**Background**

Builders of small automated machines and light robots need a compact AC servo motor that holds its axis when the power goes off. They order by catalogue, often one or two at a time, and expect to bolt the motor on and plug it in. Motors arrive by parcel and get lifted by their leads, so a tug must not strain a connection.

**Goals**

- 400 W: 1.3 N m continuous at 3,000 rpm, 3.8 N m peak, 4,500 rpm at most.
- Continuous rating in 40 °C air, on an aluminium plate of 250 × 250 × 12 mm.
- Rotor inertia, with everything that turns, at most 0.25 × 10⁻⁴ kg m².
- Without supply, hold 1.3 N m with at most 1.5° of play. Release on 24 V DC ±10 %, drawing at most 10 W at 24 V.
- Know its angle, in 131,072 steps, and its whole turns at power-up.
- 20,000 h of bearing life at 3,000 rpm, with 245 N across the shaft's tip and 98 N of thrust.
- Position electronics replaceable with hand tools.

**Constraints**

- 30,000 a year; a middle-priced product.
- Machine face: 60 mm square flange, 50 h7 pilot 3 mm high, four M5 socket screws on a 70 mm circle, entered from the motor's side.
- Plain shaft, 14 h6, ending 30 mm from the mounting face.
- At most 175 mm behind the face, 48 mm from axis to top of the connections (leads excluded), and 2.4 kg with leads.
- Existing amplifier: three-phase, 122 V and 2.8 A rated, 9 A peak; 5 V and a 3.6 V backup battery for position sensing.
- Six-way power plug and nine-way signal plug, both 4.2 mm pitch; pin terminals on the brake leads; earthed metal body.
- IP55 except at shaft passage and plugs; 0 to 40 °C.

---

**What the load asks of the shaft**

The front bearing's centre is 34.3 mm behind the shaft's tip and the bearings stand 118 mm apart. With 245 N at the tip, the front one carries 245 × 152.3 / 118 = 316 N and the rear one 71 N. The bending stress at the 13.7 mm grinding relief is about 245 × 27 / 252 = 26 MPa, low for C45: even tripled by the relief's corners, it is under a third of the fatigue strength of about 250 MPa.

The front bearing is a 6202. A 40 N wave washer preloads the pair, so forward thrust reaches 138 N and the equivalent load is about 435 N. Life is (7,650 / 435)³ × 10⁶ / (3,000 × 60), about 30,000 h. Forward thrust goes through the shaft's collar to a shoulder in the flange. Rearward thrust relies on the inner ring's press fit: at the loosest, 0.002 mm tight, about 7 MPa × 457 mm² × 0.12 = 380 N against 98 N. Flattened surface peaks can take most of that 0.002 mm, so the grip isn't sure there: this ring also needs retaining compound, which isn't in the model yet. The rear 6000 floats.

**Where the length goes**

From the mounting face: flange to 8.5 mm, stator frame to 81, brake to 121, gasket to 124 and encoder to 163.5. The front bearing sits partly inside the pilot, which saves length and overhang.

| Choice | Taken | Alternative | Why it loses |
|---|---|---|---|
| Rotor | 23.8 mm over magnets, 55 mm long | 30 mm, about 35 mm long | At equal torque inertia grows with diameter squared: the magnetic part goes from 13 to about 21 kg mm², and the total to about 28, over the limit of 25 |
| Brake position | Behind the stator | Between flange and stator | Heat must cross 40 mm more of frame: 44 W × 0.040 / (200 × 0.0008) = 11 K |
| Brake faces | Two | One | With the same springs, 0.74 N m at a friction of 0.25 |
| Winding | Ready-wound bobbins on a tooth star | Needle winding in a one-piece core | The needle needs a free path in every slot, which costs copper |
| Angle sensing | Optical disc | Magnet and sensor only | The brake coil's stray field is close by, and changes as it switches |

The body is a 60 mm square with relieved corners. Each M5 hole's centre is 4.75 mm from the relieved walls, so an 8.5 mm screw head fits.

**Torque from 2.8 A**

Nine teeth face six poles. Each coil has 183 turns of 0.315 mm wire and 5.6 Ω; three in parallel make a phase of 1.87 Ω. Cold copper loss is 3 × 2.8² × 1.87 = 44 W. I estimate 1.33 N m at 2.8 A and 3.9 N m at 9 A, still to be tested.

The core is split so that bobbins slip on from outside. Bridges of 0.5 mm join the tooth tips, and a yoke ring closes the outside. The frame is shrunk over the yoke, whose key runs in an extruded keyway. Filled epoxy carries heat from the end turns and anchors the power wires.

The magnets sit directly on the shaft under a 0.1 mm glass-fibre band, with 0.4 mm of running gap. Inertia in kg mm²: shaft core 4.5, magnets 8.4, everything else about 7; together 20.

**Holding without supply**

Six springs give 6 × 6.27 N/mm × 4.28 mm = 161 N. Two faces at a mean radius of 18.4 mm hold 2 × 0.25 × 161 × 0.0184 = 1.5 N m at a cautious friction of 0.25. Worn until the gap is 0.24 mm, they still hold 1.4 N m.

The coil draws 0.36 A at 24 V, or 8.7 W, and its winding is 20 mm long. Hot and at 21.6 V, I estimate a pull of 300 N across the new 0.12 mm gap and 230 N at the wear limit, where the springs push 157 N. A 13 mm winding at the same 8.7 W would pull 171 N there. That 9% would scarcely cover the scatter of springs and gaps, and a dragging brake can burn its lining and later drop the axis. The longer winding carries 382 ampere-turns instead of 309: 171 × (382 / 309)² = 261 N, less about 12% that I allow for the iron.

The disc slides on a splined hub. Spline play is 0.12 / 10.5 = 0.65°, and the armature's guides add up to 0.1 / 22.25 = 0.26°.

**Reading 131,072 steps beside a brake**

At the 17.5 mm track radius one step is 0.84 µm. Light crosses a glass disc and, 0.8 mm behind it, a fixed grating. The disc is centred to 0.005 mm while the shaft turns, then bonded. That residue can still shift the reading by about six steps. A magnet in the disc's hub serves to count whole turns, which needs only coarse sensing; a Hall counter under the board, kept alive by the backup battery, faces it across 1.2 mm.

**Materials and processes at 30,000 a year**

| Pieces | Material | Process and what it asks |
|---|---|---|
| Front flange, rear bracket | A380 | Die-cast with draft; seats and spigots turned |
| Frame | 6063-T6 | Extruded with its keyway, then bored |
| Tooth and yoke laminations | M400-50A, 0.5 mm | Stamped, stacked, laser-welded in grooves |
| Stator bobbins, encoder support | PPS-GF40 | Moulded; the support's spigot is turned |
| Outlet, lead clamp, brake bobbin, cover | PBT-GF30 V0 | Moulded with draft |
| Shaft | C45 | Turned, milled, ground; reliefs at shoulders |
| Brake body, hub | Sintered steel | Pressed along the axis |
| Armature, end plate | S235 | Stamped, both faces ground |
| Friction disc | Phenolic lining | Hot-pressed, broached, faced |
| Brake spacers; disc hub | Brass; 6061-T6 | Turned |
| Brake springs | Spring steel | Coiled |
| Gasket, outlet seal; cable bush | NBR | Die-cut; moulded |
| Phase separators | PET film | Die-cut |
| Connection ring, encoder board | FR4 | Printed boards |
| Frame bolts; cover bolts | 23MnB4; C10C | Cold-headed, thread rolled |

Bearings, magnets, key, optics, chips, connectors and standard screws are bought.

**Leads that get pulled**

The three phase wires leave the connection ring through a lined window in the frame. The earth wire goes to a tag on a bare spot face. Resin holds all four. The two brake wires, 1.6 mm thick, lie in a clamp groove 1.4 mm deep. The encoder cable has an 8.6 mm ferrule behind its 7.1 mm hole, and inside the cover its cores make a loop, so the cover lifts off without unplugging.

**Building it, and opening it again**

1. Put the wound bobbins on the tooth star, drop the warm yoke over them, add separators and solder the ring.
2. Lower the core into the warm frame, fit earth tag and outlet, and cast the resin.
3. Build the rotor into the flange and guide it into the stator.
4. Build the brake into the bracket. Slide it on with the brake released, turning the shaft until the splines meet, and tighten four long bolts into the flange.
5. Add rear bearing, wave washer, gasket, encoder support, disc and board. Store the angle to phase U and close the cover.

For service, four cover bolts, two plugs and three screws free the board. A new board needs its phase angle stored again. With a wrong angle the motor can run away, so every spare board is sold without an angle and reports a fault until one is stored; that the amplifier then stays off has to be tested.

**Check against the brief**

| Target | Verdict |
|---|---|
| 1.3 and 3.8 N m, 3,000 and 4,500 rpm | To be tested; 1.33 and 3.9 N m estimated. 4,500 rpm is open: back-EMF there is about 1.33 × 471 / (√3 × 2.8) = 129 V against 122 V rated, so the buyer must say whether the amplifier gives more or can weaken the field |
| Continuous at 40 °C on the plate | To be tested; winding estimated at 110 to 145 °C, class F allows 155 |
| Inertia 0.25 × 10⁻⁴ kg m² | Met: 0.20 |
| Hold 1.3 N m | Met: 1.5 new, 1.4 worn, at a friction of 0.25; 2.3 worn at the lining's specified 0.4 |
| Play 1.5° | Met: 0.9° |
| Release at 24 V ±10 % | To be tested at the wear limit; 230 N of pull estimated there against 157 N of springs |
| 10 W | Met: 8.7 W |
| 131,072 steps and whole turns | Steps met by the 17-bit receiver, though accuracy is coarser than one step; the turn counter must be tested beside the live brake coil |
| Bearings 20,000 h | Met for fatigue: about 30,000 h; the grease's life in a warm motor to be tested |
| Replaceable electronics | Met for the board, whose phase angle must then be stored; missed for the lamp, which as drawn is still bonded in and covered by the glass disc: before release it must move into a screwed holder that draws out sideways from under the disc, which costs one more moulding and needs its alignment tested |
| Machine face, screw access and shaft | Met |
| 175 mm behind the face | Met: 163.5 mm |
| 48 mm above the axis | Met: 43 mm |
| 2.4 kg | Met on estimate: 1.95 kg plus about 0.26 kg of leads |
| Amplifier, plugs and terminals | Plugs and terminals met; a regulator on the board makes the receiver's 3.3 V from 5 V; the motor's voltage at rated load to be tested |
| Earthed body | Frame wired; continuity to flange and bracket, across the sealed joints, to be tested |
| IP55, 0 to 40 °C | To be tested |
| Leads survive a tug | To be tested |
| Middle price | Not costed; pieces and labour must be priced at 30,000 a year before release |

Trade-offs I accept, and one fit still to be settled:

- There is no shaft seal: the passage is open by 0.5 mm all round, so oil or spray there needs a guard on the machine.
- On a mounting plate much smaller than the rated one, the motor must be derated.
- The yoke is 0.045 to 0.155 mm tight cold, and rated heat takes about 0.056 mm. At the loosest fit the key and the resin, not the grip, hold the core. At the tightest, a rigid yoke would put 0.155 / 55 × 69,000 = 194 MPa in the frame, whose alloy is sure only to 170 MPa: the shared stress must be worked out, and the fit narrowed if it is too high.

design.py (build123d, millimetres) builds the pieces and their assembly, and ends with product, the parts list, where each made piece names the folder of its shop programs. Its other words: bodies: what moves as one, the first standing still; joins: how the copies of a body hold; joints: a tree, each at 0 in the pose drawn; after: joints that move first; stops: copies that meet at the end of a range; springs: their two ends; cables: drawn only; order: each copy with the way it comes from, and how far; show: about six seconds of the product at work; stands: false if it is held, hung or bolted down; mounted: what a wall, door or bench holds; carries: the load of its use; yearly: how many are made in a year; spec: the ratings, loads, sizes and flows of such a product; drives: what moves each axis; tools: tool points with their payload; tolerances: datums, sizes and fits that matter, by piece. Part 1 of 3:

FILE: design.py
"""AC servo motor, 400 W, 60 mm flange, with a spring-applied brake and an optical absolute encoder.

The motor's pieces are built with z along the shaft toward the rear and y up.
A size that ends in _AT is a station: the distance behind the mounting face.
"""
import math

from build123d import *


# Body section: a square whose corners are relieved for the mounting screws
SQUARE = 60
TOP_FLAT_W, TOP_SLOPE = 38, 10
SIDE_FLAT_W, SIDE_SLOPE = 35, 22
RELIEF_R = 4
EDGE_R = 1
SCREW_CIRCLE = 60
FRAME_SCREW_ANGLES = (60, 120, 240, 300)
COVER_SCREW_ANGLES = (30, 150, 210, 330)
M3, M3_PITCH, M3_CLEAR = 3, 0.5, 3.4
M25, M25_CLEAR = 2.5, 2.7
LEAD_IN = 0.3
MOULD_DRAFT = 1
CORE_DRAFT = 0.6
CAST_DRAFT = 1.5
BOND = 0.05  # glue line

# Stations
FRAME_AT = 8.5
BRACKET_AT = 81
GASKET_AT = 121
COVER_AT = 124
COVER_END_AT = 161
LENGTH = 163.5

# Front flange: IEC 60072 style face with a 50 h7 pilot
FLANGE_T = 7
FLANGE_CORNER_R = 4
BOLT_CIRCLE, BOLT_HOLE = 70, 5.8
PILOT_D, PILOT_H = 50, 3
SHAFT_HOLE, SHAFT_HOLE_CHAMFER = 16, 1.2
FRONT_BEARING = (15, 35, 11)  # 6202
FRONT_BEARING_AT = -1.2
SEAT_RELIEF_D, SEAT_RELIEF = 29, 0.3  # clears the inner ring
CIRCLIP_GROOVE_D, CIRCLIP_GROOVE_W = 37, 1.6  # DIN 472 35 x 1.5
FRONT_BOSS_D, FRONT_BOSS_AT, FRONT_BOSS_CHAMFER = 41, 13, 1.5
FLANGE_POCKET_D, FLANGE_POCKET_AT = 48.6, 2.5
CAST_FILLET = 1

# Frame
FRAME_BORE, FRAME_FRONT_BORE = 55, 53  # the stator stops on the step between them
SPIGOT_PLAY, SPIGOT_H = 0.03, 2.5  # both end brackets in the frame's bores
FRONT_SPIGOT_D, SPIGOT_D = FRAME_FRONT_BORE - SPIGOT_PLAY, FRAME_BORE - SPIGOT_PLAY
KEYWAY_W, KEYWAY_R, KEYWAY_ANGLE, KEYWAY_CORNER_R = 3, 28.8, 30, 0.4  # extruded; it clocks the stator
FRAME_L = BRACKET_AT - FRAME_AT
WINDOW_W, WINDOW_L, WINDOW_R, WINDOW_CHAMFER = 18.8, 3.3, 1.5, 0.5  # for the phase wires
WINDOW_AT = 75.75
EARTH_X, EARTH_AT = -5.3, 71.6
EARTH_SEAT_D, EARTH_SEAT_DEEP = 6.4, 0.1  # spot face, left bare of paint

# Stator: nine slots, a tooth star in a yoke ring; 1.33 N m at 2.8 A and 3.9 N m at 9 A
SLOTS = 9
SHEET_T, SHEETS = 0.5, 110  # each stack is gauged to +-0.25 before it is welded, by adding or dropping sheets
STACK_L = SHEET_T * SHEETS
STACK_AT = 18.5
STATOR_D, STATOR_BORE = 55.1, 24.8  # shrunk into the frame
STATOR_D_BAND = [-0.025, 0.055]
TOOTH_W, TOOTH_ROOT, TOOTH_END = 5, 12.9, 24.5
TOOTH_FIT = 0.03  # the tooth ends are this much longer than their notches
BRIDGE = 0.5
YOKE_FLAT = 23.5
YOKE_CORNER_R = 2
YOKE_KEY_W, YOKE_KEY_R = 2.7, 28.5  # runs in the frame's keyway
TOOTH_SEAM = 0.7  # the groove for the weld along each tooth's end
YOKE_SEAM_R, YOKE_SEAM_DEEP, YOKE_SEAM_ANGLES = 3, 1, (101, 221, 341)  # grooves for the welds; the first clears the earth screw
PUNCH_R = 0.3
TOOTH_ANGLES = [90 + 180 / SLOTS + 360 / SLOTS * k for k in range(SLOTS)]
SLOT_ANGLES = [angle - 180 / SLOTS for angle in TOOTH_ANGLES]

# Stator bobbin and coil: x along the stack, z along the tooth
BOBBIN_PLAY, BOBBIN_WALL, BOBBIN_TAPER = 0.1, 0.8, 0.1
BOBBIN_ROOT = BOBBIN_WALL + BOBBIN_TAPER  # tube and cheeks where they are thickest
TOOTH_PLAY, STACK_PLAY = 0.05, 0.4  # at each flank of the tooth, and at each end of the stack
BOBBIN_L, BOBBIN_W = STACK_L + 2 * STACK_PLAY, TOOTH_W + 2 * TOOTH_PLAY  # the tooth's window
BOBBIN_R = TOOTH_ROOT + TOOTH_PLAY
BOBBIN_H = YOKE_FLAT - TOOTH_PLAY - BOBBIN_R
INNER_CHEEK_W, INNER_CHEEK_OVER = 8.8, 3
OUTER_CHEEK_W, OUTER_CHEEK_OVER, OUTER_CHEEK_R = 15.9, 6, 4
COIL_BUILD_IN, COIL_BUILD_OUT = 1.3, 4.45  # 25 mm2: 194 turns go in layer by layer, 183 are wound
COIL_WIRE_D = 0.37  # over the enamel
PIN_BLOCK_W, PIN_BLOCK_L, PIN_BLOCK_R = 6.4, 3.1, 25  # on the outer cheek, behind the yoke
PIN_D, PIN_L, PIN_SEAT = 0.8, 6, 2.2  # moulded in
PIN_PITCH, PIN_R, PIN_WRAP_L = 4, 23.8, 1.5
PIN_BLOCK_END = BOBBIN_L / 2 + PIN_BLOCK_L
PIN_AT = STACK_AT + STACK_L / 2 + PIN_BLOCK_END - PIN_SEAT

# Phase separator: a strip of film in the middle of each slot
SEPARATOR_T, SEPARATOR_W, SEPARATOR_OVER, SEPARATOR_R, SEPARATOR_CORNER_R = 0.25, 11.6, 3, 18.8, 1

# Connection ring and encapsulation
RING_AT = STACK_AT + STACK_L + OUTER_CHEEK_OVER
RING_D, RING_BORE, RING_T = 50.4, 36, 1
RING_TAB_W, RING_TAB_R = 12, 26.6
RING_HOLE, PHASE_HOLE, PHASE_PAD_Y, PHASE_PAD_PITCH = 1.1, 1.3, 24.9, 3.4
RESIN_FROM, RESIN_TO, RESIN_DRAFT = 11.9, 81.6, 3
RESIN_STEP_D, RESIN_STEP_AT = 38.4, 13.4  # clears the flange's bearing boss
RESIN_RECESS_D, RESIN_RECESS_AT = 33, 79  # clears the friction disc's boss
RESIN_REAR_D, RESIN_TAB_W = 51.8, 15
RESIN_SLOT_W, RESIN_SLOT_H, RESIN_SLOT_R, RESIN_WIRE_D = 0.5, 11.6, 19, 2.2

# Power outlet: built with z up
OUTLET_W, OUTLET_L, OUTLET_H = 20, 11, 13
OUTLET_AT = 72.5
OUTLET_WALL, OUTLET_R = 1.5, 1.5
OUTLET_LEDGE, OUTLET_LEDGE_H = 0.6, 6.5
OUTLET_SLOT_W, OUTLET_SLOT_L, OUTLET_SLOT_PITCH = 2, 0.5, 6
OUTLET_FOOT_H, OUTLET_EAR, OUTLET_EAR_L, OUTLET_EAR_Y = 3, 0.7, 5, -2
OUTLET_PANEL_DEEP, OUTLET_PANEL_RIM = 0.3, 1.8
TONGUE_T, TONGUE_DEEP, TONGUE_REAR_DEEP = 0.8, 5.5, 1.8
WIRE_PITCH, POWER_WIRE_D, POWER_WIRE_HOLE = 4.2, 1.9, 2
SEAL_W, SEAL_L, SEAL_T, SEAL_HOLE = 17.2, 8.6, 2, 1.5  # squeezed between the wires and the outlet's walls
SEAL_FROM = OUTLET_H - OUTLET_WALL - SEAL_T
OUTLET_PLACE = Location(Plane((0, SQUARE / 2, OUTLET_AT), (-1, 0, 0), (0, 1, 0)))
WIRE_XS = [(1.5 - k) * WIRE_PITCH for k in range(4)]  # V white, W black, U red, earth
TAG_T, TAG_RING, TAG_EYE_X, TAG_W, TAG_EYE = 0.5, 5.5, 10.5, 3, 1.4  # solder tag M3
LOCK_D, LOCK_ROOT_D, LOCK_BORE, LOCK_T, LOCK_TEETH = 6, 4.6, 3.2, 0.4, 6  # DIN 6797 A
PAN_HEAD_D, PAN_HEAD_H = 5.6, 2.4  # ISO 7045 M3
EARTH_Y = SQUARE / 2 - EARTH_SEAT_DEEP
TAG_Y = EARTH_Y + LOCK_T

# Shaft
SHAFT_D, SHAFT_OUT = 14, 30
CENTRE_D, CENTRE_CONE_D, CENTRE_DEEP = 2.5, 5, 5  # DIN 332 A
JOURNAL_FIT = 0.01  # within k6; the bearings have C3 clearance for it
COLLAR_D, ROTOR_CORE_D, ROTOR_CORE_END_AT = 19, 18, 74.5
NECK_D = 16
HUB_SEAT_D, HUB_PLAY = 12, 0.03  # keyed and bonded
STUB_NECK_D, STUB_NECK_AT = 8.5, 127  # the disc hub stops on its shoulder
STUB_D, STUB_PLAY, STUB_AT, SHAFT_END_AT = 6, 0.03, 134, 141
STUB_FLAT_Y, STUB_FLAT_L = 2.5, 4  # under the disc hub's set screw
REAR_CENTRE_D, REAR_CENTRE_CONE_D, REAR_CENTRE_DEEP = 1.6, 3.2, 3
UNDERCUT_W, UNDERCUT = 1.3, 0.15  # grinding reliefs
KEY_B, KEY_L, KEY_SEAT, KEY_HUB = 4, 8, 2.5, 1.8  # DIN 6885 A 4 x 4 x 8

# Rotor magnets
POLES, MAGNET_ROWS = 6, 2
MAGNET_D, MAGNET_ARC = 23.8, 58
MAGNET_L = STACK_L / MAGNET_ROWS
BAND_T = 0.1

# Rear bracket, which houses the brake
BRACKET_L = GASKET_AT - BRACKET_AT
LUG_W, LUG_H, LUG_FROM, LUG_TO = 27, 9.5, 5.5, 13
LUG_R = 1
CLAMP_SCREW_X, CLAMP_SCREW_Y = 9.7, 35.5
BRACKET_WALL = 3.5  # end wall
ROOM_D = 52.4  # at the mouth
CHANNEL_W, CHANNEL_DEEP = 5, 25  # cored ways of the screws
LEAD_CHANNEL_R, LEAD_NOTCH_W = 28.2, 4.4
REGISTER_PLAY, REGISTER_H = 0.15, 9
SPIGOT_GAP_W, TAB_RELIEF = 20, 1.5  # for the connection ring's potted tab
HEAD_BORE_D, HEAD_BORE_DEEP = 5.7, 3.4
REAR_BEARING = (10, 26, 8)  # 6000
REAR_BEARING_AT = 118.3
REAR_SEAT_PLAY = 0.01  # the outer ring floats
REAR_BOSS_D, SUPPORT_AT = 32.5, 130
SUPPORT_SCREW_R, SUPPORT_SCREW_ANGLES, SUPPORT_BOSS_D = 20, (15, 135, 230), 7  # uneven, so that it fits one way
SUPPORT_TAP_DEEP = 8
COVER_TAP_DEEP = 10

# Brake: 161 N of springs on two faces hold 1.8 N m at a friction of 0.3, and 1.5 N m at 0.25
BRAKE_D, BRAKE_BORE, BRAKE_BODY_L = 50, 13, 26.5
COIL_POCKET_ID, COIL_POCKET_OD, COIL_POCKET_DEEP = 25, 39, 22
BRAKE_CIRCLE = 44.5
BRAKE_SPACER_ANGLES = (30, 150, 270)
BRAKE_MOUNT_ANGLES = (75, 195, 315)
BRAKE_SPRING_ANGLES = (0, 60, 120, 180, 240, 300)
BRAKE_TAP_DEEP = 7
SPRING_D, SPRING_WIRE, SPRING_COILS, SPRING_FREE = 3.6, 0.7, 16, 19.4  # 6.3 N/mm, 26.8 N each
SPRING_POCKET_D, SPRING_POCKET_DEEP = 3.9, 15
AIR_GAP = 0.12  # at 120 C and 21.6 V the coil pulls 300 N across it, and still releases a lining worn to a gap of 0.24
SPRING_L = SPRING_POCKET_DEEP + AIR_GAP
ARMATURE_T, ARMATURE_BORE = 2.8, 13.5
DISC_D, DISC_T, DISC_LAND_D, DISC_RECESS = 39.5, 2.5, 34, 0.2
DISC_BOSS_D, DISC_BOSS_H, DISC_LEAD_IN = 26.5, 4, 1.2  # the boss carries the spline forward, so that the hub ends well short of the armature
PLATE_T, PLATE_BORE = 1.8, 28.5
SPACER_D, SPACER_PLAY, GUIDE_RELIEF = 4, 0.1, 0.2
SPACER_L = AIR_GAP + ARMATURE_T + DISC_T
PLATE_NOTCH_W, PLATE_NOTCH_R, NOTCH_CORNER_R = 6, 23, 1
SPLINE_TEETH, SPLINE_D, SPLINE_DEPTH, SPLINE_ANGLE, SPLINE_PLAY = 21, 21, 1.2, 30, 0.06
HUB_L, HUB_AT, HUB_LEAD_IN, HUB_LAND = 9, 77.5, 0.8, 0.2
BRAKE_BOBBIN_H, BRAKE_COIL_D = 21.8, 38.4
BRAKE_WIRE_D = 1.6
BRAKE_BODY_AT = GASKET_AT - BRACKET_WALL - BRAKE_BODY_L
ARMATURE_AT = BRAKE_BODY_AT - AIR_GAP - ARMATURE_T
DISC_AT = ARMATURE_AT - DISC_T
PLATE_AT = DISC_AT - PLATE_T

# Brake lead clamp
CLAMP_WALL = 1.5
CLAMP_GROOVE_W, CLAMP_GROOVE_DEEP = 3.4, 1.4  # grips the two wires
CLAMP_TONGUE_H = 1.8  # fills the bracket's notch

# Encoder
WAVE_WASHER = (21.4, 25.6, 0.3, 1.4)  # bore, outside, sheet, working height; it stands 2.4 free
WAVE_PRESS = 0.2  # drawn this far into the spigot that presses it
SUPPORT_D, SUPPORT_FLOOR, SUPPORT_WALL, SUPPORT_HOLE = 52, 2, 1.5, 12
SUPPORT_SPIGOT_D, SUPPORT_SPIGOT_BORE = 25.97, 22  # turned after moulding
SUPPORT_SPIGOT_H = SUPPORT_AT - REAR_BEARING_AT - REAR_BEARING[2] - WAVE_WASHER[3]
POST_R, POST_ANGLES, POST_D = 23.2, (50, 175, 315), 5
POST_HOLE, POST_HOLE_DEEP, POST_CORE_D, POST_CORE_DEEP = 1.8, 7, 2.4, 7.4
PEG_D, PEG_H, PEG_ANGLES, PEG_HOLES = 2, 2.2, (290, 110), (2.05, 2.2)  # the first locates the board beside the receiver, the second clocks it
KEY_WINDOW_W, KEY_WINDOW_FROM = 10, 3
TRACK_R = 17.5
EMITTER_D, EMITTER_RIM_D, EMITTER_RIM_H, EMITTER_SEAT = 3, 3.8, 1, 2.5
EMITTER_TUBE_D, EMITTER_TUBE_H = 7.6, 11.5
EMITTER_WIRE_D, EMITTER_WIRE_R, EMITTER_PITCH = 0.8, 24.8, 2.54
WIRE_GROOVE_W, WIRE_GROOVE_R = 2.4, 24.2  # outside the wall, it keeps the emitter's wires from the disc
LENS_D, LENS_EDGE, LENS_T = 5, 1, 1.8
CODE_DISC_D, CODE_DISC_BORE, CODE_DISC_T, CODE_DISC_AT = 40, 12.2, 1, 143  # the bore leaves room to centre the track
DISC_HUB_D, DISC_HUB_AT = 14, STUB_AT
DISC_SEAT_D, DISC_SEAT_T, DISC_SPIGOT_D = 18, 1.5, 12
SET_SCREW_AT, SET_SCREW_L = 137.5, 4
TURN_MAGNET_D, TURN_MAGNET_H = 8, 2
OPTICAL_GAP, GRATING_T, RECEIVER_T, RECEIVER_W = 0.8, 0.4, 0.9, 5
TURN_SENSOR_W, REGULATOR_W, REGULATOR_X, CHIP_T = 4, 3, 12, 0.9
ENCODER_BOARD_AT = CODE_DISC_AT + CODE_DISC_T + OPTICAL_GAP + GRATING_T + RECEIVER_T
ENCODER_BOARD_D, BOARD_T, BOARD_SCREW_HOLE, BOARD_NOTCH_D = 52, 1.6, 2.4, 4.4
SOCKET_WAYS, SOCKET_PITCH, SOCKET_Y = 8, 1.25, 12  # JST GH
EMITTER_WAYS, EMITTER_SOCKET_Y = 2, -19.5
SOCKET_END, SOCKET_L, SOCKET_H, SOCKET_WALL = 2.25, 4.25, 4.2, 0.6
BOARD_PLUG_H, CORE_D = 5.2, 0.8

# Gasket and encoder cover
GASKET_PROUD, GASKET_LAND, GASKET_SQUEEZE = 1, 2.6, 0.25
GASKET_T = COVER_AT - GASKET_AT
GASKET_EYE_D = 9.5  # seals round each of the cover's feet
COVER_L, COVER_WALL, COVER_EDGE_R = COVER_END_AT - COVER_AT, 2, 0.8
PAD_W, PAD_H = 58.4, LENGTH - COVER_END_AT  # the raised end runs out to the side flats
PAD_D, PAD_NOTCH_D = 56, 9  # the end face
TUBE_D, FOOT_D, TUBE_HOLE = 6.8, 5.4, 3.3  # screw tubes, whose feet seat on the bracket
BOSS_W, BOSS_L, BOSS_TOP = 24, 18, 38
BOSS_FRONT_SLOPE, BOSS_R = 12, 1.2
CABLE_D, CABLE_HOLE, CABLE_AT = 7, 7.1, 152.5
BUSH_W, BUSH_H, BUSH_L, BUSH_Y = 19.5, 6, 14, 33
BUSH_SQUEEZE, BUSH_HOLE = 0.5, 6.2
BUSH_SLOT_W, BUSH_SLOT_L, BUSH_SLOT_PITCH = 2.6, 10, 13  # the squeezed rubber spreads into two slots
FERRULE_D, FERRULE_L, FERRULE_Y = 8.6, 2.5, 24.9  # crimped on the jacket, it takes a pull against the cover's wall
AXIS_Z = SQUARE / 2 + GASKET_PROUD

# Through bolts, longer than stock M3 screws
BOLT_HEAD_D, BOLT_KEY, BOLT_SOCKET_SHARE, BOLT_THREAD_L = 5.5, 2.5, 0.55, 12
FRAME_BOLT_L, FRAME_BOLT_HEAD_H = 116.5, 3
COVER_BOLT_L = 47

# Plugs: 4.2 mm pitch crimp housings, built with the mating end on z = 0 and the body toward -z
PLUG_PITCH, SILO_W, SILO_L, SILO_HOLE = 4.2, 3.6, 10, 2.4
POWER_PLUG = (3, 2, 10)  # columns, rows, length of the body
ENCODER_PLUG = (3, 3, 14)
PLUG_RIM, PLUG_RIB, PLUG_RIB_L = 0.6, 0.6, 1.2
LATCH_W, LATCH_T, LATCH_OFF = 3.4, 1, 1.6
CONTACT_FROM, CONTACT_L, CONTACT_BORE = 1.5, 14, 1.4
SHELL_W, SHELL_T, SHELL_NECK_T = 19.5, 17, 12
SHELL_FROM, SHELL_BOX_L, SHELL_SLOPE_L, SHELL_NECK_L = 21, 8, 3.5, 7.5
SHELL_SCREW_X, SHELL_GAP = -6.2, 0.4
SHELL_END = SHELL_FROM + SHELL_BOX_L + SHELL_SLOPE_L + SHELL_NECK_L
SLEEVE_D = 6.5
TERMINAL_SLEEVE_D, TERMINAL_SLEEVE_L, TERMINAL_D, TERMINAL_L = 4.2, 6, 2.6, 3.5


def polar(radius, angle):
    return radius * math.cos(math.radians(angle)), radius * math.sin(math.radians(angle))


def ring_of(diameter, angles):
    return [polar(diameter / 2, angle) for angle in angles]


def slope(angle):
    return math.tan(math.radians(angle))


def level(z):
    return Plane.XY.offset(z)


def repeated(corners, angles):
    """Corners (x, y, radius), turned about the origin to each of the angles."""
    return [(*tuple(Vector(x, y).rotate(Axis.Z, angle))[:2], r) for angle in angles for x, y, r in corners]


def outline(corners, plane=Plane.XY):
    """A polygon through corners (x, y, radius)."""
    with BuildSketch(plane) as sketch:
        with BuildLine():
            FilletPolyline(*[(x, y) for x, y, _ in corners], radius=[r for *_, r in corners], close=True)
        make_face()
    return sketch.sketch


def half_section(*points):
    """The half section of a round piece, through points (radius, z)."""
    with BuildSketch(Plane.XZ) as sketch:
        with BuildLine():
            Polyline(*points, close=True)
        make_face()
    return sketch.sketch


def annulus(outside, bore, z=0):
    with BuildSketch(level(z)) as sketch:
        Circle(outside / 2)
        Circle(bore / 2, mode=Mode.SUBTRACT)
    return sketch.sketch


def circles(diameter, centres, plane=Plane.XY):
    with BuildSketch(plane) as sketch:
        with Locations(*centres):
            Circle(diameter / 2)
    return sketch.sketch


def body_corners(inset=0):
    """The body's section, drawn in by inset all round."""
    half, steep, shallow = SQUARE / 2 - inset, slope(TOP_SLOPE), slope(SIDE_SLOPE)
    top = TOP_FLAT_W / 2 - inset * slope(45 - TOP_SLOPE / 2)
    side = SIDE_FLAT_W / 2 - inset * slope(45 - SIDE_SLOPE / 2)
    root = (top + steep * (half - side - half * shallow)) / (1 - steep * shallow)
    edge = max(EDGE_R - inset, EDGE_R)
    corner = [(half, side, edge), (root, side + (half - root) * shallow, RELIEF_R + inset), (top, half, edge)]
    return repeated(corner + [(-x, y, r) for x, y, r in reversed(corner)], (0, 180))


def make_front_flange():
    bore, seat_end = FRONT_BEARING[1] / 2, FRONT_BEARING_AT + FRONT_BEARING[2]
    spigot, spigot_end = FRONT_SPIGOT_D / 2, FRAME_AT + SPIGOT_H
    with BuildPart() as flange:
        with BuildSketch(level(FLANGE_T)):
            RectangleRounded(SQUARE, SQUARE, FLANGE_CORNER_R)
        extrude(amount=-FLANGE_T, taper=CAST_DRAFT)
        extrude(outline(body_corners(), level(FLANGE_T)), amount=FRAME_AT - FLANGE_T)
        revolve(half_section(  # pilot and spigot
            (0, -PILOT_H), (PILOT_D / 2 - LEAD_IN, -PILOT_H), (PILOT_D / 2, LEAD_IN - PILOT_H), (PILOT_D / 2, FLANGE_T),
            (spigot, FLANGE_T), (spigot, spigot_end - LEAD_IN), (spigot - LEAD_IN, spigot_end), (0, spigot_end)))
        revolve(flange_pocket(), mode=Mode.SUBTRACT)
        revolve(flange_boss())
        revolve(half_section(  # shaft hole, bearing seat and circlip groove
            (0, -PILOT_H), (SHAFT_HOLE / 2 + SHAFT_HOLE_CHAMFER, -PILOT_H), (SHAFT_HOLE / 2, SHAFT_HOLE_CHAMFER - PILOT_H),
            (SHAFT_HOLE / 2, FRONT_BEARING_AT - SEAT_RELIEF), (SEAT_RELIEF_D / 2, FRONT_BEARING_AT - SEAT_RELIEF),
            (SEAT_RELIEF_D / 2, FRONT_BEARING_AT), (bore, FRONT_BEARING_AT), (bore, seat_end),
            (CIRCLIP_GROOVE_D / 2, seat_end), (CIRCLIP_GROOVE_D / 2, seat_end + CIRCLIP_GROOVE_W), (bore, seat_end + CIRCLIP_GROOVE_W),
            (bore, FRONT_BOSS_AT - LEAD_IN), (bore + LEAD_IN, FRONT_BOSS_AT), (0, FRONT_BOSS_AT)), mode=Mode.SUBTRACT)
        with Locations(Plane.XY.rotated((180, 0, 0))):  # the mounting face
            with PolarLocations(BOLT_CIRCLE / 2, 4, 45):
                CounterSinkHole(BOLT_HOLE / 2, BOLT_HOLE / 2 + LEAD_IN, counter_sink_angle=90)
            with Locations(*ring_of(SCREW_CIRCLE, FRAME_SCREW_ANGLES)):
                CounterSinkHole(M3 / 2, M3 / 2 + LEAD_IN, counter_sink_angle=90)
    return flange.part


def flange_boss():
    """The end of the bearing boss, which stands higher than the spigot."""
    foot, shoulder = FRAME_AT + SPIGOT_H, FRONT_BOSS_AT - FRONT_BOSS_CHAMFER
    side = [(FRONT_BOSS_D / 2 + (FRONT_BOSS_AT - z) * slope(2 * CAST_DRAFT), z) for z in (foot, shoulder)]
    return half_section((0, foot), *side, (FRONT_BOSS_D / 2 - FRONT_BOSS_CHAMFER, FRONT_BOSS_AT), (0, FRONT_BOSS_AT))


def flange_pocket():
    """The cored ring between the flange's bearing boss and its spigot."""
    lean = slope(2 * CAST_DRAFT)
    deep = FRONT_BOSS_AT - FLANGE_POCKET_AT
    inner, outer = FRONT_BOSS_D / 2, FLANGE_POCKET_D / 2
    return outline([(inner, FRONT_BOSS_AT, 0), (inner + deep * lean, FLANGE_POCKET_AT, CAST_FILLET),
                    (outer - deep * lean, FLANGE_POCKET_AT, CAST_FILLET), (outer, FRONT_BOSS_AT, 0)], Plane.XZ)


def frame_keyway():
    side = KEYWAY_W / 2
    return outline(repeated([(0, -side, 0), (KEYWAY_R, -side, KEYWAY_CORNER_R), (KEYWAY_R, side, KEYWAY_CORNER_R), (0, side, 0)], [KEYWAY_ANGLE]))


def make_frame():
    bore, front, step = FRAME_BORE / 2, FRAME_FRONT_BORE / 2, STACK_AT - FRAME_AT
    top = Plane(origin=(0, SQUARE / 2, -FRAME_AT), x_dir=(1, 0, 0), z_dir=(0, -1, 0))
    with BuildPart() as frame:
        extrude(outline(body_corners()), amount=FRAME_L)
        revolve(half_section((0, 0), (front + LEAD_IN, 0), (front, LEAD_IN), (front, step), (bore, step), (bore, FRAME_L - LEAD_IN),
                             (bore + LEAD_IN, FRAME_L), (0, FRAME_L)), mode=Mode.SUBTRACT)
        extrude(frame_keyway(), amount=FRAME_L, mode=Mode.SUBTRACT)
        with Locations(*ring_of(SCREW_CIRCLE, FRAME_SCREW_ANGLES)):
            Hole(M3_CLEAR / 2)
        with BuildSketch(top):
            with Locations((0, WINDOW_AT)):
                RectangleRounded(WINDOW_W, WINDOW_L, WINDOW_R)
        extrude(amount=SQUARE / 4, mode=Mode.SUBTRACT)
        chamfer(frame.faces().filter_by(Plane.XZ).sort_by(Axis.Y)[-1].inner_wires()[0].edges(), WINDOW_CHAMFER)
        with Locations(top.rotated((180, 0, 0))), Locations((EARTH_X, -EARTH_AT)):
            CounterBoreHole(M3 / 2, EARTH_SEAT_D / 2, EARTH_SEAT_DEEP, SQUARE / 4)
    return frame.part


def tooth_corners():
    flank = [(TOOTH_END, TOOTH_SEAM, PUNCH_R), (TOOTH_END, TOOTH_W / 2, PUNCH_R + BOBBIN_PLAY), (TOOTH_ROOT, TOOTH_W / 2, PUNCH_R)]
    tooth = [*[(x, -y, r) for x, y, r in reversed(flank)], (TOOTH_END - TOOTH_SEAM, 0, PUNCH_R), *flank,
             (*polar(STATOR_BORE / 2 + BRIDGE, 180 / SLOTS), PUNCH_R)]
    return repeated(tooth, TOOTH_ANGLES)


def yoke_corners():
    side, floor = TOOTH_W / 2 + TOOTH_FIT, TOOTH_END - TOOTH_FIT
    notch = [(YOKE_FLAT, -side, PUNCH_R), (floor, -side, PUNCH_R), (floor, side, PUNCH_R), (YOKE_FLAT, side, PUNCH_R),
             (YOKE_FLAT, YOKE_FLAT * slope(180 / SLOTS), YOKE_CORNER_R)]
    return repeated(notch, TOOTH_ANGLES)


def make_tooth_lamination():
    with BuildPart() as sheet:
        extrude(outline(tooth_corners()), amount=SHEET_T)
        Hole(STATOR_BORE / 2)
    return sheet.part


def make_yoke_lamination():
    with BuildPart() as sheet:
        with BuildSketch():
            Circle(STATOR_D / 2)
            RectangleRounded(YOKE_KEY_R, YOKE_KEY_W, PUNCH_R, rotation=KEYWAY_ANGLE, align=(Align.MIN, Align.CENTER))
            with Locations(*ring_of(STATOR_D + 2 * (YOKE_SEAM_R - YOKE_SEAM_DEEP), YOKE_SEAM_ANGLES)):
                Circle(YOKE_SEAM_R, mode=Mode.SUBTRACT)
        extrude(amount=SHEET_T)
        extrude(outline(yoke_corners()), amount=SHEET_T, mode=Mode.SUBTRACT)
    return sheet.part


def round_tooth(distance, z):
    """An outline that runs round the bobbin's window at that distance."""
    with BuildSketch(level(z)) as sketch:
        RectangleRounded(BOBBIN_L + 2 * distance, BOBBIN_W + 2 * distance, distance)
    return sketch.sketch


def cheek_section(width, z, way, flare=0):
    """A bobbin's cheek across the tooth: it thins toward its tips, so that the slides draw."""
    tip, root, edge = z + way * BOBBIN_WALL, z + way * BOBBIN_ROOT, width / 2
    return outline([(-edge, z, 0), (edge, z, 0), (edge + flare, tip, 0), (0, root, 0), (-edge - flare, tip, 0)], Plane.YZ)


def bobbin_cheeks():
    with BuildPart() as cheeks:
        extrude(cheek_section(INNER_CHEEK_W, 0, 1, BOBBIN_WALL * slope(180 / SLOTS)), amount=STACK_L / 2 + INNER_CHEEK_OVER, both=True)
        extrude(cheek_section(OUTER_CHEEK_W, BOBBIN_H, -1), amount=STACK_L / 2 + OUTER_CHEEK_OVER, both=True)
        with BuildSketch():
            RectangleRounded(STACK_L + 2 * OUTER_CHEEK_OVER, OUTER_CHEEK_W, OUTER_CHEEK_R)
        extrude(amount=BOBBIN_H, mode=Mode.INTERSECT)
    return cheeks.part


def pin_block(start, length, foot):
    """The outline of the block that holds a bobbin's pins, from start along the stack."""
    with BuildSketch(level(foot)) as sketch:
        with Locations((start, 0)):
            Rectangle(length, PIN_BLOCK_W, align=(Align.MIN, Align.CENTER))
    return sketch.sketch


def pin_places():
    """Across the tooth and along it."""
    return [(side * PIN_PITCH / 2, PIN_R - BOBBIN_R) for side in (-1, 1)]


def make_coil_pin():
    with BuildPart() as pin:
        extrude(circles(PIN_D, [(0, 0)]), amount=PIN_L)
        chamfer(pin.edges().sort_by(Axis.Z)[-1], PIN_D / 4)
    return pin.part


def bobbin_pins():
    return [Plane.YZ.offset(PIN_BLOCK_END - PIN_SEAT) * Pos(place) * make_coil_pin() for place in pin_places()]


def make_stator_bobbin():
    with BuildPart() as bobbin:
        extrude(round_tooth(BOBBIN_ROOT, 0), amount=BOBBIN_H)
        add(bobbin_cheeks())
        with BuildSketch():
            Rectangle(BOBBIN_L, BOBBIN_W)
        extrude(amount=BOBBIN_H, taper=-CORE_DRAFT, mode=Mode.SUBTRACT)
        extrude(pin_block(BOBBIN_L / 2 + BOBBIN_TAPER, PIN_BLOCK_L - BOBBIN_TAPER, BOBBIN_H - BOBBIN_WALL), amount=PIN_BLOCK_R - BOBBIN_R - BOBBIN_H + BOBBIN_WALL)
        extrude(pin_block(PIN_BLOCK_END, OUTER_CHEEK_OVER, BOBBIN_H), amount=-BOBBIN_ROOT, mode=Mode.SUBTRACT)  # the wire's way to the pins
        add(bobbin_pins(), mode=Mode.SUBTRACT)
    return bobbin.part


def coil_sections():
    return [round_tooth(BOBBIN_ROOT + COIL_BUILD_IN, BOBBIN_ROOT), round_tooth(BOBBIN_ROOT + COIL_BUILD_OUT, BOBBIN_H - BOBBIN_ROOT)]


def make_stator_coil():
    wraps = Plane.YZ.offset(PIN_BLOCK_END)
    with BuildPart() as coil:
        loft(coil_sections())
        extrude(round_tooth(BOBBIN_ROOT, 0), amount=BOBBIN_H, mode=Mode.SUBTRACT)
        for y, z in pin_places():  # start and finish of the wire, each wrapped on its pin
            extrude(circles(COIL_WIRE_D, [(PIN_BLOCK_END + COIL_WIRE_D, y)], level(z)), amount=BOBBIN_H - BOBBIN_ROOT - z)
        extrude(circles(PIN_D + 2 * COIL_WIRE_D, pin_places(), wraps), amount=PIN_WRAP_L)
        extrude(circles(PIN_D, pin_places(), wraps), amount=PIN_WRAP_L, mode=Mode.SUBTRACT)
    return coil.part


def make_phase_separator():
    with BuildPart() as separator:
        with BuildSketch():
            RectangleRounded(STACK_L + 2 * SEPARATOR_OVER, SEPARATOR_W, SEPARATOR_CORNER_R)
        extrude(amount=SEPARATOR_T / 2, both=True)
    return separator.part


def on_tooth(angle):
    """Where a bobbin and its coil sit in the motor."""
    return Location(Plane((*polar(BOBBIN_R, angle), STACK_AT + STACK_L / 2), (0, 0, 1), (*polar(1, angle), 0)))


def in_slot(angle):
    """Where a separator stands in the motor."""
    return Location(Plane((*polar(SEPARATOR_R, angle), STACK_AT + STACK_L / 2), (0, 0, 1), (*polar(1, angle + 90), 0)))


def coil_pads():
    return [(x, y) for x, y, _ in repeated([(PIN_R, across, 0) for across, _ in pin_places()], TOOTH_ANGLES)]


def phase_pads():
    return [((1 - k) * PHASE_PAD_PITCH, PHASE_PAD_Y) for k in range(3)]


def ring_outline(z=0):
    with BuildSketch(level(z)) as sketch:
        Rectangle(RING_TAB_W, RING_TAB_R, align=(Align.CENTER, Align.MIN))
        Circle(RING_TAB_R, mode=Mode.INTERSECT)
        Circle(RING_D / 2)
        Circle(RING_BORE / 2, mode=Mode.SUBTRACT)
    return sketch.sketch


def make_connection_ring():
    with BuildPart() as ring:
        extrude(ring_outline(), amount=RING_T)
        with Locations(*coil_pads()):
            Hole(RING_HOLE / 2)
        with Locations(*phase_pads()):
            Hole(PHASE_HOLE / 2)
    return ring.part


def cast_wire_way(k):
    """From the connection ring along the window's lined edge, or from the earth tag, up to the outlet's seal: (x, y, station, heading)."""
    x, top = WIRE_XS[k], SQUARE / 2
    if k < len(phase_pads()):
        pad_x, pad_y = phase_pads()[k]
        way = [(pad_x, pad_y, RING_AT, (0, 0.2, -1)), (pad_x, top - 0.8, WINDOW_AT - 0.3, (0, 1, 0))]
    else:
        way = [(EARTH_X + TAG_EYE_X, TAG_Y + TAG_T + POWER_WIRE_D / 2, EARTH_AT, (-1, 0, 0)), (x + 3.5, TAG_Y + 4.2, EARTH_AT, (-1, 0.8, 0.1))]
    return [*way, (x, top + SEAL_FROM, OUTLET_AT, (0, 1, 0))]


def wound_tooth():
    """The room that a bobbin, its coil and its pins take in the resin."""
    with BuildPart() as room:
        loft(coil_sections())
        extrude(round_tooth(BOBBIN_ROOT, 0), amount=BOBBIN_H)
        add(bobbin_cheeks())
        foot = BOBBIN_H - 2 * BOBBIN_ROOT
        extrude(pin_block(BOBBIN_L / 2, OUTER_CHEEK_OVER - STACK_PLAY, foot), amount=PIN_BLOCK_R - BOBBIN_R - foot)
    return room.part


def outlet_filling():
    """The resin in the frame's window and in the outlet, built like the outlet."""
    earth = (-EARTH_X, EARTH_AT - OUTLET_AT)
    tag_top = TAG_Y + TAG_T - SQUARE / 2
    with BuildPart() as filling:
        extrude(outlet_room(), amount=SEAL_FROM, taper=CORE_DRAFT)
        with BuildSketch():
            with Locations((0, WINDOW_AT - OUTLET_AT)):
                RectangleRounded(WINDOW_W, WINDOW_L, WINDOW_R)
            add(outlet_room(), mode=Mode.INTERSECT)
        extrude(amount=-TONGUE_DEEP)
        with BuildSketch():
            with Locations(earth):
                SlotCenterPoint((-TAG_EYE_X / 2, 0), (0, 0), TAG_W)
        extrude(amount=tag_top, mode=Mode.SUBTRACT)
        extrude(circles(LOCK_D, [earth]), amount=tag_top + PAN_HEAD_H, mode=Mode.SUBTRACT)
    return filling.part


def make_encapsulation():
    """Cast under vacuum in the frame, outlet down, on a mandrel in the bore and between two drafted end plugs; it anchors all four power wires."""
    bore, outside, stack_end = STATOR_BORE / 2, FRAME_BORE / 2, STACK_AT + STACK_L
    front, step, recess, rear = FRAME_FRONT_BORE / 2, RESIN_STEP_D / 2, RESIN_RECESS_D / 2, RESIN_REAR_D / 2
    spigot_tip, lean = BRACKET_AT - SPIGOT_H - LEAD_IN, slope(RESIN_DRAFT)
    with BuildPart() as resin:
        revolve(half_section((bore + LEAD_IN, RESIN_STEP_AT), (step, RESIN_STEP_AT), (step + RESIN_STEP_AT - RESIN_FROM, RESIN_FROM),
                             (front, RESIN_FROM), (front, STACK_AT), (bore, STACK_AT)))
        revolve(half_section((bore, stack_end), (outside, stack_end), (outside, spigot_tip), (rear, spigot_tip),
                             (rear - (RESIN_TO - spigot_tip) * lean, RESIN_TO), (recess + (RESIN_TO - RESIN_RECESS_AT) * lean, RESIN_TO),
                             (recess, RESIN_RECESS_AT), (bore + LEAD_IN, RESIN_RECESS_AT)))
        with BuildSketch(level(spigot_tip)):  # over the ring's tab, to insulate the phase joints from frame and bracket
            Rectangle(RESIN_TAB_W, outside, align=(Align.CENTER, Align.MIN))
            Circle(outside, mode=Mode.INTERSECT)
            Circle(RING_BORE / 2, mode=Mode.SUBTRACT)
        extrude(amount=RESIN_TO - spigot_tip, taper=RESIN_DRAFT)
        with BuildSketch(level(STACK_AT)):  # it fills the slots between the coils, on both sides of each separator
            with PolarLocations(RESIN_SLOT_R, SLOTS, SLOT_ANGLES[0]):
                Rectangle(RESIN_SLOT_H, RESIN_SLOT_W)
        extrude(amount=STACK_L)
        add(OUTLET_PLACE * outlet_filling())
        with Locations(*[on_tooth(angle) for angle in TOOTH_ANGLES]):
            add(wound_tooth(), mode=Mode.SUBTRACT)
        with Locations(*[in_slot(angle) for angle in SLOT_ANGLES]):
            add(make_phase_separator(), mode=Mode.SUBTRACT)
        extrude(ring_outline(RING_AT), amount=RING_T, mode=Mode.SUBTRACT)
        extrude(circles(PIN_D, coil_pads(), level(RING_AT)), amount=PIN_AT + PIN_L - RING_AT, mode=Mode.SUBTRACT)
        add(OUTLET_PLACE * make_power_outlet(), mode=Mode.SUBTRACT)  # its tongues are cast in
        for k in range(len(WIRE_XS)):
            points, headings = zip(*[(Vector(point), Vector(ahead).normalized()) for *point, ahead in cast_wire_way(k)])
            points = [points[0] - headings[0] * LEAD_IN, *points[1:-1], points[-1] + headings[-1] * LEAD_IN]
            with BuildSketch(Plane(points[0], z_dir=headings[0])):
                Circle(RESIN_WIRE_D / 2)
            sweep(path=Edge.make_spline(points, tangents=list(headings)), mode=Mode.SUBTRACT)
    return resin.part


def outlet_room(z=0):
    with BuildSketch(level(z)) as sketch:
        RectangleRounded(OUTLET_W - 2 * OUTLET_WALL, OUTLET_L - 2 * OUTLET_WALL, OUTLET_R / 2)
    return sketch.sketch


def make_power_outlet():
    tongue_w = OUTLET_W - 2 * (OUTLET_WALL - TONGUE_T)
    tongue_end = OUTLET_L / 2 - OUTLET_WALL + TONGUE_T
    tongue_from = WINDOW_AT - WINDOW_L / 2 + BOBBIN_PLAY - OUTLET_AT
    with BuildPart() as outlet:
        with BuildSketch(level(OUTLET_FOOT_H)) as waist:
            RectangleRounded(OUTLET_W, OUTLET_L, OUTLET_R)
        extrude(amount=OUTLET_H - OUTLET_FOOT_H, taper=CORE_DRAFT)
        fillet(outlet.edges().group_by(Axis.Z)[-1], OUTLET_LEDGE)
        with BuildSketch(level(OUTLET_FOOT_H)) as ledge:  # the ledge across the front
            with Locations((0, -OUTLET_L / 2)):
                Rectangle(OUTLET_W - 4 * OUTLET_R, 2 * OUTLET_LEDGE)
        extrude(amount=OUTLET_LEDGE_H - OUTLET_FOOT_H, taper=CORE_DRAFT)
        extrude(waist.sketch + ledge.sketch, amount=-OUTLET_FOOT_H, taper=CORE_DRAFT)
        with BuildSketch(level(OUTLET_FOOT_H)):  # an ear on each side
            with Locations((0, OUTLET_EAR_Y)):
                RectangleRounded(OUTLET_W + 2 * OUTLET_EAR, OUTLET_EAR_L, OUTLET_EAR / 2)
        extrude(amount=OUTLET_H - OUTLET_LEDGE - OUTLET_FOOT_H, taper=CORE_DRAFT)
        with BuildSketch(level(OUTLET_H)):  # the sunk panel from which the wires rise
            RectangleRounded(OUTLET_W - 2 * OUTLET_PANEL_RIM, OUTLET_L - 2 * OUTLET_PANEL_RIM, OUTLET_R / 2)
        extrude(amount=-OUTLET_PANEL_DEEP, mode=Mode.SUBTRACT)
        with BuildSketch(level(OUTLET_H)):  # three flutes above it
            with Locations((0, -OUTLET_L / 2)):
                with GridLocations(OUTLET_SLOT_PITCH, 1, 3, 1):
                    Rectangle(OUTLET_SLOT_W, 2 * OUTLET_SLOT_L)
        extrude(amount=-OUTLET_LEDGE_H / 2, taper=CORE_DRAFT, mode=Mode.SUBTRACT)
        with BuildSketch():  # tongues that line the frame's window
            with Locations((0, (tongue_from + tongue_end) / 2)):
                RectangleRounded(tongue_w, tongue_end - tongue_from, WINDOW_R - LEAD_IN / 2)
        extrude(amount=-TONGUE_DEEP, taper=CORE_DRAFT)
        extrude(outlet_room(), amount=-TONGUE_DEEP, taper=-CORE_DRAFT, mode=Mode.SUBTRACT)
        with BuildSketch(level(-TONGUE_REAR_DEEP)):
            Rectangle(OUTLET_W - 2 * OUTLET_WALL - OUTLET_R / 2, 2 * OUTLET_L)
        extrude(amount=-TONGUE_DEEP, taper=-CORE_DRAFT, mode=Mode.SUBTRACT)
        extrude(outlet_room(), amount=OUTLET_H - OUTLET_WALL, taper=CORE_DRAFT, mode=Mode.SUBTRACT)
        with Locations(*[(x, 0, OUTLET_H) for x in WIRE_XS]):
            Hole(POWER_WIRE_HOLE / 2, OUTLET_WALL)
    return outlet.part


def make_outlet_seal():
    with BuildPart() as seal:
        with BuildSketch():
            RectangleRounded(SEAL_W, SEAL_L, OUTLET_R / 2)
        extrude(amount=SEAL_T)
        with Locations(*[(x, 0) for x in WIRE_XS]):
            Hole(SEAL_HOLE / 2)
    return seal.part


def shaft_steps():
    """Each step of the shaft: diameter, from, to."""
    seat_end = FRONT_BEARING_AT + FRONT_BEARING[2]
    return [(SHAFT_D, -SHAFT_OUT, -PILOT_H), (FRONT_BEARING[0] + JOURNAL_FIT, -PILOT_H, seat_end),
            (COLLAR_D, seat_end, STACK_AT), (ROTOR_CORE_D, STACK_AT, ROTOR_CORE_END_AT),
            (NECK_D, ROTOR_CORE_END_AT, HUB_AT), (HUB_SEAT_D - HUB_PLAY, HUB_AT, REAR_BEARING_AT),
            (REAR_BEARING[0] + JOURNAL_FIT, REAR_BEARING_AT, STUB_NECK_AT), (STUB_NECK_D, STUB_NECK_AT, STUB_AT),
            (STUB_D - STUB_PLAY, STUB_AT, SHAFT_END_AT)]


def shaft_undercuts():
    """Grinding reliefs at the shoulders: the step's diameter, and the station where the relief begins."""
    out, front, _, core, _, hub, rear, _, stub = shaft_steps()
    return [(out[0], out[2] - UNDERCUT_W), (front[0], front[2] - UNDERCUT_W), *[(d, start) for d, start, _ in (core, hub, rear, stub)]]


def centre_hole(d, cone_d, deep, z, way):
    cone, point = (cone_d - d) / 2 / slope(30), d / 2 / slope(59)
    return half_section((0, z), (cone_d / 2, z), (d / 2, z + way * cone), (d / 2, z + way * deep), (0, z + way * (deep + point)))


def make_rotor_shaft():
    steps = shaft_steps()
    with BuildPart() as shaft:
        revolve(half_section((0, -SHAFT_OUT), *[(d / 2, z) for d, *ends in steps for z in ends], (0, SHAFT_END_AT)))
        lead_ins = [(d, start) for d, start, _ in steps[:2]] + [(d, end) for d, _, end in (steps[-3], steps[-1])]
        chamfer([e for e in shaft.edges().filter_by(GeomType.CIRCLE)
                 if any(math.isclose(2 * e.radius, d) and math.isclose(e.arc_center.Z, z) for d, z in lead_ins)], LEAD_IN)
        for d, start in shaft_undercuts():
            extrude(annulus(COLLAR_D, d - 2 * UNDERCUT, start), amount=UNDERCUT_W, mode=Mode.SUBTRACT)
        revolve(centre_hole(CENTRE_D, CENTRE_CONE_D, CENTRE_DEEP, -SHAFT_OUT, 1), mode=Mode.SUBTRACT)
        revolve(centre_hole(REAR_CENTRE_D, REAR_CENTRE_CONE_D, REAR_CENTRE_DEEP, SHAFT_END_AT, -1), mode=Mode.SUBTRACT)
        with BuildSketch(Plane.ZX.offset(HUB_SEAT_D / 2 - KEY_SEAT)):
            with Locations((HUB_AT + HUB_L / 2, 0)):
                SlotOverall(KEY_L, KEY_B)
        extrude(amount=KEY_B, mode=Mode.SUBTRACT)
        with BuildSketch(Plane.ZX.offset(STUB_FLAT_Y)):
            with Locations((SET_SCREW_AT, 0)):
                Rectangle(STUB_FLAT_L, STUB_D)
        extrude(amount=STUB_D, mode=Mode.SUBTRACT)
    return shaft.part


def make_rotor_magnet():
    inner = ROTOR_CORE_D / 2 + BOND / 2
    with BuildPart() as magnet:
        revolve(half_section((inner, 0), (MAGNET_D / 2, 0), (MAGNET_D / 2, MAGNET_L), (inner, MAGNET_L)), revolution_arc=MAGNET_ARC)
    return magnet.part


def make_tube(outside, bore, length):
    with BuildPart() as tube:
        extrude(annulus(outside, bore), amount=length)
    return tube.part


def bracket_room():
    """The half section of the cored room in which the brake stands."""
    floor = BRACKET_L - BRACKET_WALL
    step = floor - REGISTER_H
    register = (BRAKE_D + REGISTER_PLAY) / 2
    return half_section((0, -SPIGOT_H), (ROOM_D / 2 + SPIGOT_H * slope(CAST_DRAFT), -SPIGOT_H), (ROOM_D / 2 - step * slope(CAST_DRAFT), step),
                        (register + LEAD_IN, step), (register, step + LEAD_IN), (register, floor), (0, floor))


def lead_way():
    """The brake leads' channel and the notch through which they rise, in the bracket's middle plane."""
    step = BRACKET_L - BRACKET_WALL - REGISTER_H
    ramp_end = LUG_FROM + 2 * (SQUARE / 2 - LEAD_CHANNEL_R)
    return outline([(BRAKE_D / 2 - 1, -SPIGOT_H, 0), (SQUARE / 2 + 1, -SPIGOT_H, 0), (SQUARE / 2 + 1, LUG_FROM, 0), (SQUARE / 2, LUG_FROM, 0),
                    (LEAD_CHANNEL_R, ramp_end, 0), (LEAD_CHANNEL_R - step * slope(CAST_DRAFT), step, 0), (BRAKE_D / 2 - 1, step, 0)], Plane.YZ)


def bracket_blank(stock=0):
    """The bracket's outside: body, lug and rear bosses, with stock on both ends."""
    boss_end = SUPPORT_AT - BRACKET_AT
    with BuildPart() as blank:
        parting = outline(body_corners(), level(LUG_FROM))
        extrude(parting, amount=BRACKET_L - LUG_FROM, taper=CORE_DRAFT)
        extrude(parting, amount=-LUG_FROM - stock, taper=CORE_DRAFT)
        extrude(lug_outline(LUG_FROM, SQUARE / 2 - 1), amount=LUG_TO - LUG_FROM, taper=CAST_DRAFT)
        lug_back = blank.faces().filter_by(Plane.XY).filter_by_position(Axis.Z, LUG_TO - LEAD_IN, LUG_TO + LEAD_IN)[0]
        fillet(lug_back.edges().sort_by(Axis.Y)[1:], LUG_R / 2)
        with BuildSketch(level(BRACKET_L)) as boss:  # bearing boss, with a rib to each screw boss
            Circle(REAR_BOSS_D / 2)
            for centre in ring_of(2 * SUPPORT_SCREW_R, SUPPORT_SCREW_ANGLES):
                SlotCenterPoint(Vector(centre) * 0.75, centre, SUPPORT_BOSS_D)
            fillet([v for v in boss.vertices() if math.isclose(math.hypot(v.X, v.Y), REAR_BOSS_D / 2, abs_tol=0.01) and abs(v.Y) > 0.01], 2 * CAST_FILLET)
        extrude(amount=boss_end + stock - BRACKET_L, taper=CAST_DRAFT)
        end_wall = blank.faces().filter_by(Plane.XY).filter_by_position(Axis.Z, BRACKET_L - LEAD_IN, BRACKET_L + LEAD_IN)[0]
        fillet(end_wall.inner_wires()[0].edges(), CAST_FILLET)
    return blank.part


def bracket_ways():
    """What the core clears beside the brake's room: the bolts' channels, the gap in the spigot and the brake leads' way."""
    with BuildPart() as ways:
        with BuildSketch(level(-SPIGOT_H)):
            Rectangle(LEAD_NOTCH_W + 2 * SPIGOT_H * slope(CAST_DRAFT), 3 * SQUARE)
        extrude(amount=SPIGOT_H + BRACKET_L, taper=CAST_DRAFT)
        extrude(lead_way(), amount=LEAD_NOTCH_W, both=True, mode=Mode.INTERSECT)
        with BuildSketch(level(-SPIGOT_H)):
            for angle in FRAME_SCREW_ANGLES + COVER_SCREW_ANGLES:
                SlotCenterPoint(polar(SCREW_CIRCLE / 2 - CHANNEL_W, angle), polar(SCREW_CIRCLE / 2, angle), CHANNEL_W)
        extrude(amount=SPIGOT_H + CHANNEL_DEEP, taper=CAST_DRAFT)
        with BuildSketch(level(-SPIGOT_H)):
            Rectangle(SPIGOT_GAP_W, SPIGOT_D / 2 + 1, align=(Align.CENTER, Align.MIN))
            Circle(FRAME_BORE / 2 + 2 * LEAD_IN, mode=Mode.INTERSECT)
        extrude(amount=SPIGOT_H + TAB_RELIEF, taper=2 * CAST_DRAFT)
    return ways.part

def make_rear_bracket():
    boss_end = SUPPORT_AT - BRACKET_AT
    seat = (REAR_BEARING[1] + REAR_SEAT_PLAY) / 2
    floor = BRACKET_L - BRACKET_WALL
    with BuildPart() as bracket:
        add(bracket_blank())
        revolve(half_section((0, 0), (SPIGOT_D / 2, 0), (SPIGOT_D / 2, LEAD_IN - SPIGOT_H), (SPIGOT_D / 2 - LEAD_IN, -SPIGOT_H), (0, -SPIGOT_H)))
        revolve(bracket_room(), mode=Mode.SUBTRACT)
        add(bracket_ways(), mode=Mode.SUBTRACT)
        revolve(half_section((0, floor), (seat, floor), (seat, boss_end - LEAD_IN), (seat + LEAD_IN, boss_end), (0, boss_end)), mode=Mode.SUBTRACT)
        with Locations(level(BRACKET_L)):
            with Locations(*ring_of(SCREW_CIRCLE, FRAME_SCREW_ANGLES)):
                CounterBoreHole(M3_CLEAR / 2, HEAD_BORE_D / 2, HEAD_BORE_DEEP, BRACKET_L - CHANNEL_DEEP)
        extrude(circles(M3, ring_of(SCREW_CIRCLE, COVER_SCREW_ANGLES), level(BRACKET_L)), amount=-COVER_TAP_DEEP, mode=Mode.SUBTRACT)
        extrude(circles(M3_CLEAR, ring_of(BRAKE_CIRCLE, BRAKE_MOUNT_ANGLES), level(BRACKET_L)), amount=-BRACKET_WALL, mode=Mode.SUBTRACT)
        extrude(circles(M3, ring_of(2 * SUPPORT_SCREW_R, SUPPORT_SCREW_ANGLES), level(boss_end)), amount=-SUPPORT_TAP_DEEP, mode=Mode.SUBTRACT)
        extrude(circles(M3, clamp_screws(), level(LUG_FROM)), amount=LUG_TO - LUG_FROM, mode=Mode.SUBTRACT)
    return bracket.part


def lug_outline(z, foot):
    top = SQUARE / 2 + LUG_H
    return outline([(-LUG_W / 2, foot, 0), (LUG_W / 2, foot, 0), (LUG_W / 2, top, LUG_R), (-LUG_W / 2, top, LUG_R)], level(z))


def clamp_screws():
    return [(side * CLAMP_SCREW_X, CLAMP_SCREW_Y) for side in (-1, 1)]


def clamp_pockets():
    """Cored from the hidden side, between the wire groove and each screw."""
    inner, outer = LEAD_NOTCH_W / 2 + CLAMP_WALL, CLAMP_SCREW_X - M3_CLEAR / 2 - CLAMP_WALL
    with BuildSketch(level(LUG_FROM)) as sketch:
        with Locations(*[(side * (inner + outer) / 2, SQUARE / 2 + LUG_H / 2) for side in (-1, 1)]):
            RectangleRounded(outer - inner, LUG_H - 2 * CLAMP_WALL, LUG_R / 2)
    return sketch.sketch


def clamp_groove():
    """The groove in which the two brake wires lie against the lug, seen from above."""
    floor, mouth = CLAMP_GROOVE_W / 2, LEAD_NOTCH_W / 2
    return outline([(-floor, LUG_FROM - CLAMP_GROOVE_DEEP, 0), (floor, LUG_FROM - CLAMP_GROOVE_DEEP, 0), (mouth, LUG_FROM, 0), (-mouth, LUG_FROM, 0)], Plane.XZ)


def make_brake_lead_clamp():
    foot = SQUARE / 2
    with BuildPart() as clamp:
        extrude(lug_outline(LUG_FROM, foot), amount=-LUG_FROM, taper=CORE_DRAFT)
        with BuildSketch(level(LUG_FROM - CLAMP_GROOVE_DEEP)):
            with Locations((0, foot)):
                Rectangle(LEAD_NOTCH_W - 2 * LUG_FROM * slope(CAST_DRAFT) - BOBBIN_PLAY, 2 * CLAMP_TONGUE_H)
        extrude(amount=CLAMP_GROOVE_DEEP - LUG_FROM, taper=CORE_DRAFT)
        extrude(clamp_groove(), amount=SQUARE, both=True, mode=Mode.SUBTRACT)
        extrude(clamp_pockets(), amount=CLAMP_WALL - LUG_FROM, taper=CORE_DRAFT, mode=Mode.SUBTRACT)
        extrude(circles(M3_CLEAR, clamp_screws()), amount=LUG_FROM, taper=-CORE_DRAFT, mode=Mode.SUBTRACT)
    return clamp.part


def coil_pocket():
    with BuildSketch() as sketch:
        Rectangle(LEAD_NOTCH_W, BRAKE_D, align=(Align.CENTER, Align.MIN))
        Circle(BRAKE_D / 2, mode=Mode.INTERSECT)
        Circle(COIL_POCKET_OD / 2)
        Circle(COIL_POCKET_ID / 2, mode=Mode.SUBTRACT)
    return sketch.sketch


def make_brake_body():
    with BuildPart() as body:
        extrude(annulus(BRAKE_D, BRAKE_BORE), amount=BRAKE_BODY_L)
        extrude(coil_pocket(), amount=COIL_POCKET_DEEP, mode=Mode.SUBTRACT)
        extrude(circles(SPRING_POCKET_D, ring_of(BRAKE_CIRCLE, BRAKE_SPRING_ANGLES)), amount=SPRING_POCKET_DEEP, mode=Mode.SUBTRACT)
        extrude(circles(M25, ring_of(BRAKE_CIRCLE, BRAKE_SPACER_ANGLES)), amount=BRAKE_TAP_DEEP, mode=Mode.SUBTRACT)
        with Locations(*[(x, y, BRAKE_BODY_L) for x, y in ring_of(BRAKE_CIRCLE, BRAKE_MOUNT_ANGLES)]):
            Hole(M3 / 2, BRAKE_TAP_DEEP)
    return body.part


def brake_spool():
    """Radii of the brake bobbin: bore, barrel and cheeks."""
    bore = COIL_POCKET_ID / 2 + 2 * BOBBIN_PLAY  # the draft narrows it toward the middle
    return bore, bore + BOBBIN_ROOT, COIL_POCKET_OD / 2 - BOBBIN_PLAY


def make_brake_bobbin():
    bore, barrel, cheek = brake_spool()
    with BuildPart() as bobbin:
        revolve(half_section((bore, 0), (cheek, 0), (cheek, BOBBIN_WALL), (barrel, BOBBIN_ROOT), (barrel, BRAKE_BOBBIN_H - BOBBIN_ROOT),
                             (cheek, BRAKE_BOBBIN_H - BOBBIN_WALL), (cheek, BRAKE_BOBBIN_H), (bore, BRAKE_BOBBIN_H),
                             (bore - BRAKE_BOBBIN_H / 2 * slope(CORE_DRAFT), BRAKE_BOBBIN_H / 2)))
        chamfer([e for e in bobbin.edges().filter_by(GeomType.CIRCLE) if math.isclose(e.radius, bore)], LEAD_IN)
    return bobbin.part


def lead_notch_corners():
    """The notch for the brake leads in the rim of the armature and the end plate."""
    return [(x * PLATE_NOTCH_W / 2, y, NOTCH_CORNER_R) for x, y in ((-1, PLATE_NOTCH_R), (1, PLATE_NOTCH_R), (1, BRAKE_D / 2 + 1.5), (-1, BRAKE_D / 2 + 1.5))]


def make_brake_armature():
    with BuildPart() as armature:
        extrude(annulus(BRAKE_D, ARMATURE_BORE), amount=ARMATURE_T)
        extrude(outline(lead_notch_corners()), amount=ARMATURE_T, mode=Mode.SUBTRACT)
        with BuildSketch():  # it slides on the spacers
            for angle in BRAKE_SPACER_ANGLES:
                SlotCenterPoint(polar(BRAKE_D / 2, angle), polar(BRAKE_CIRCLE / 2 - GUIDE_RELIEF, angle), SPACER_D + SPACER_PLAY)
        extrude(amount=ARMATURE_T, mode=Mode.SUBTRACT)
    return armature.part
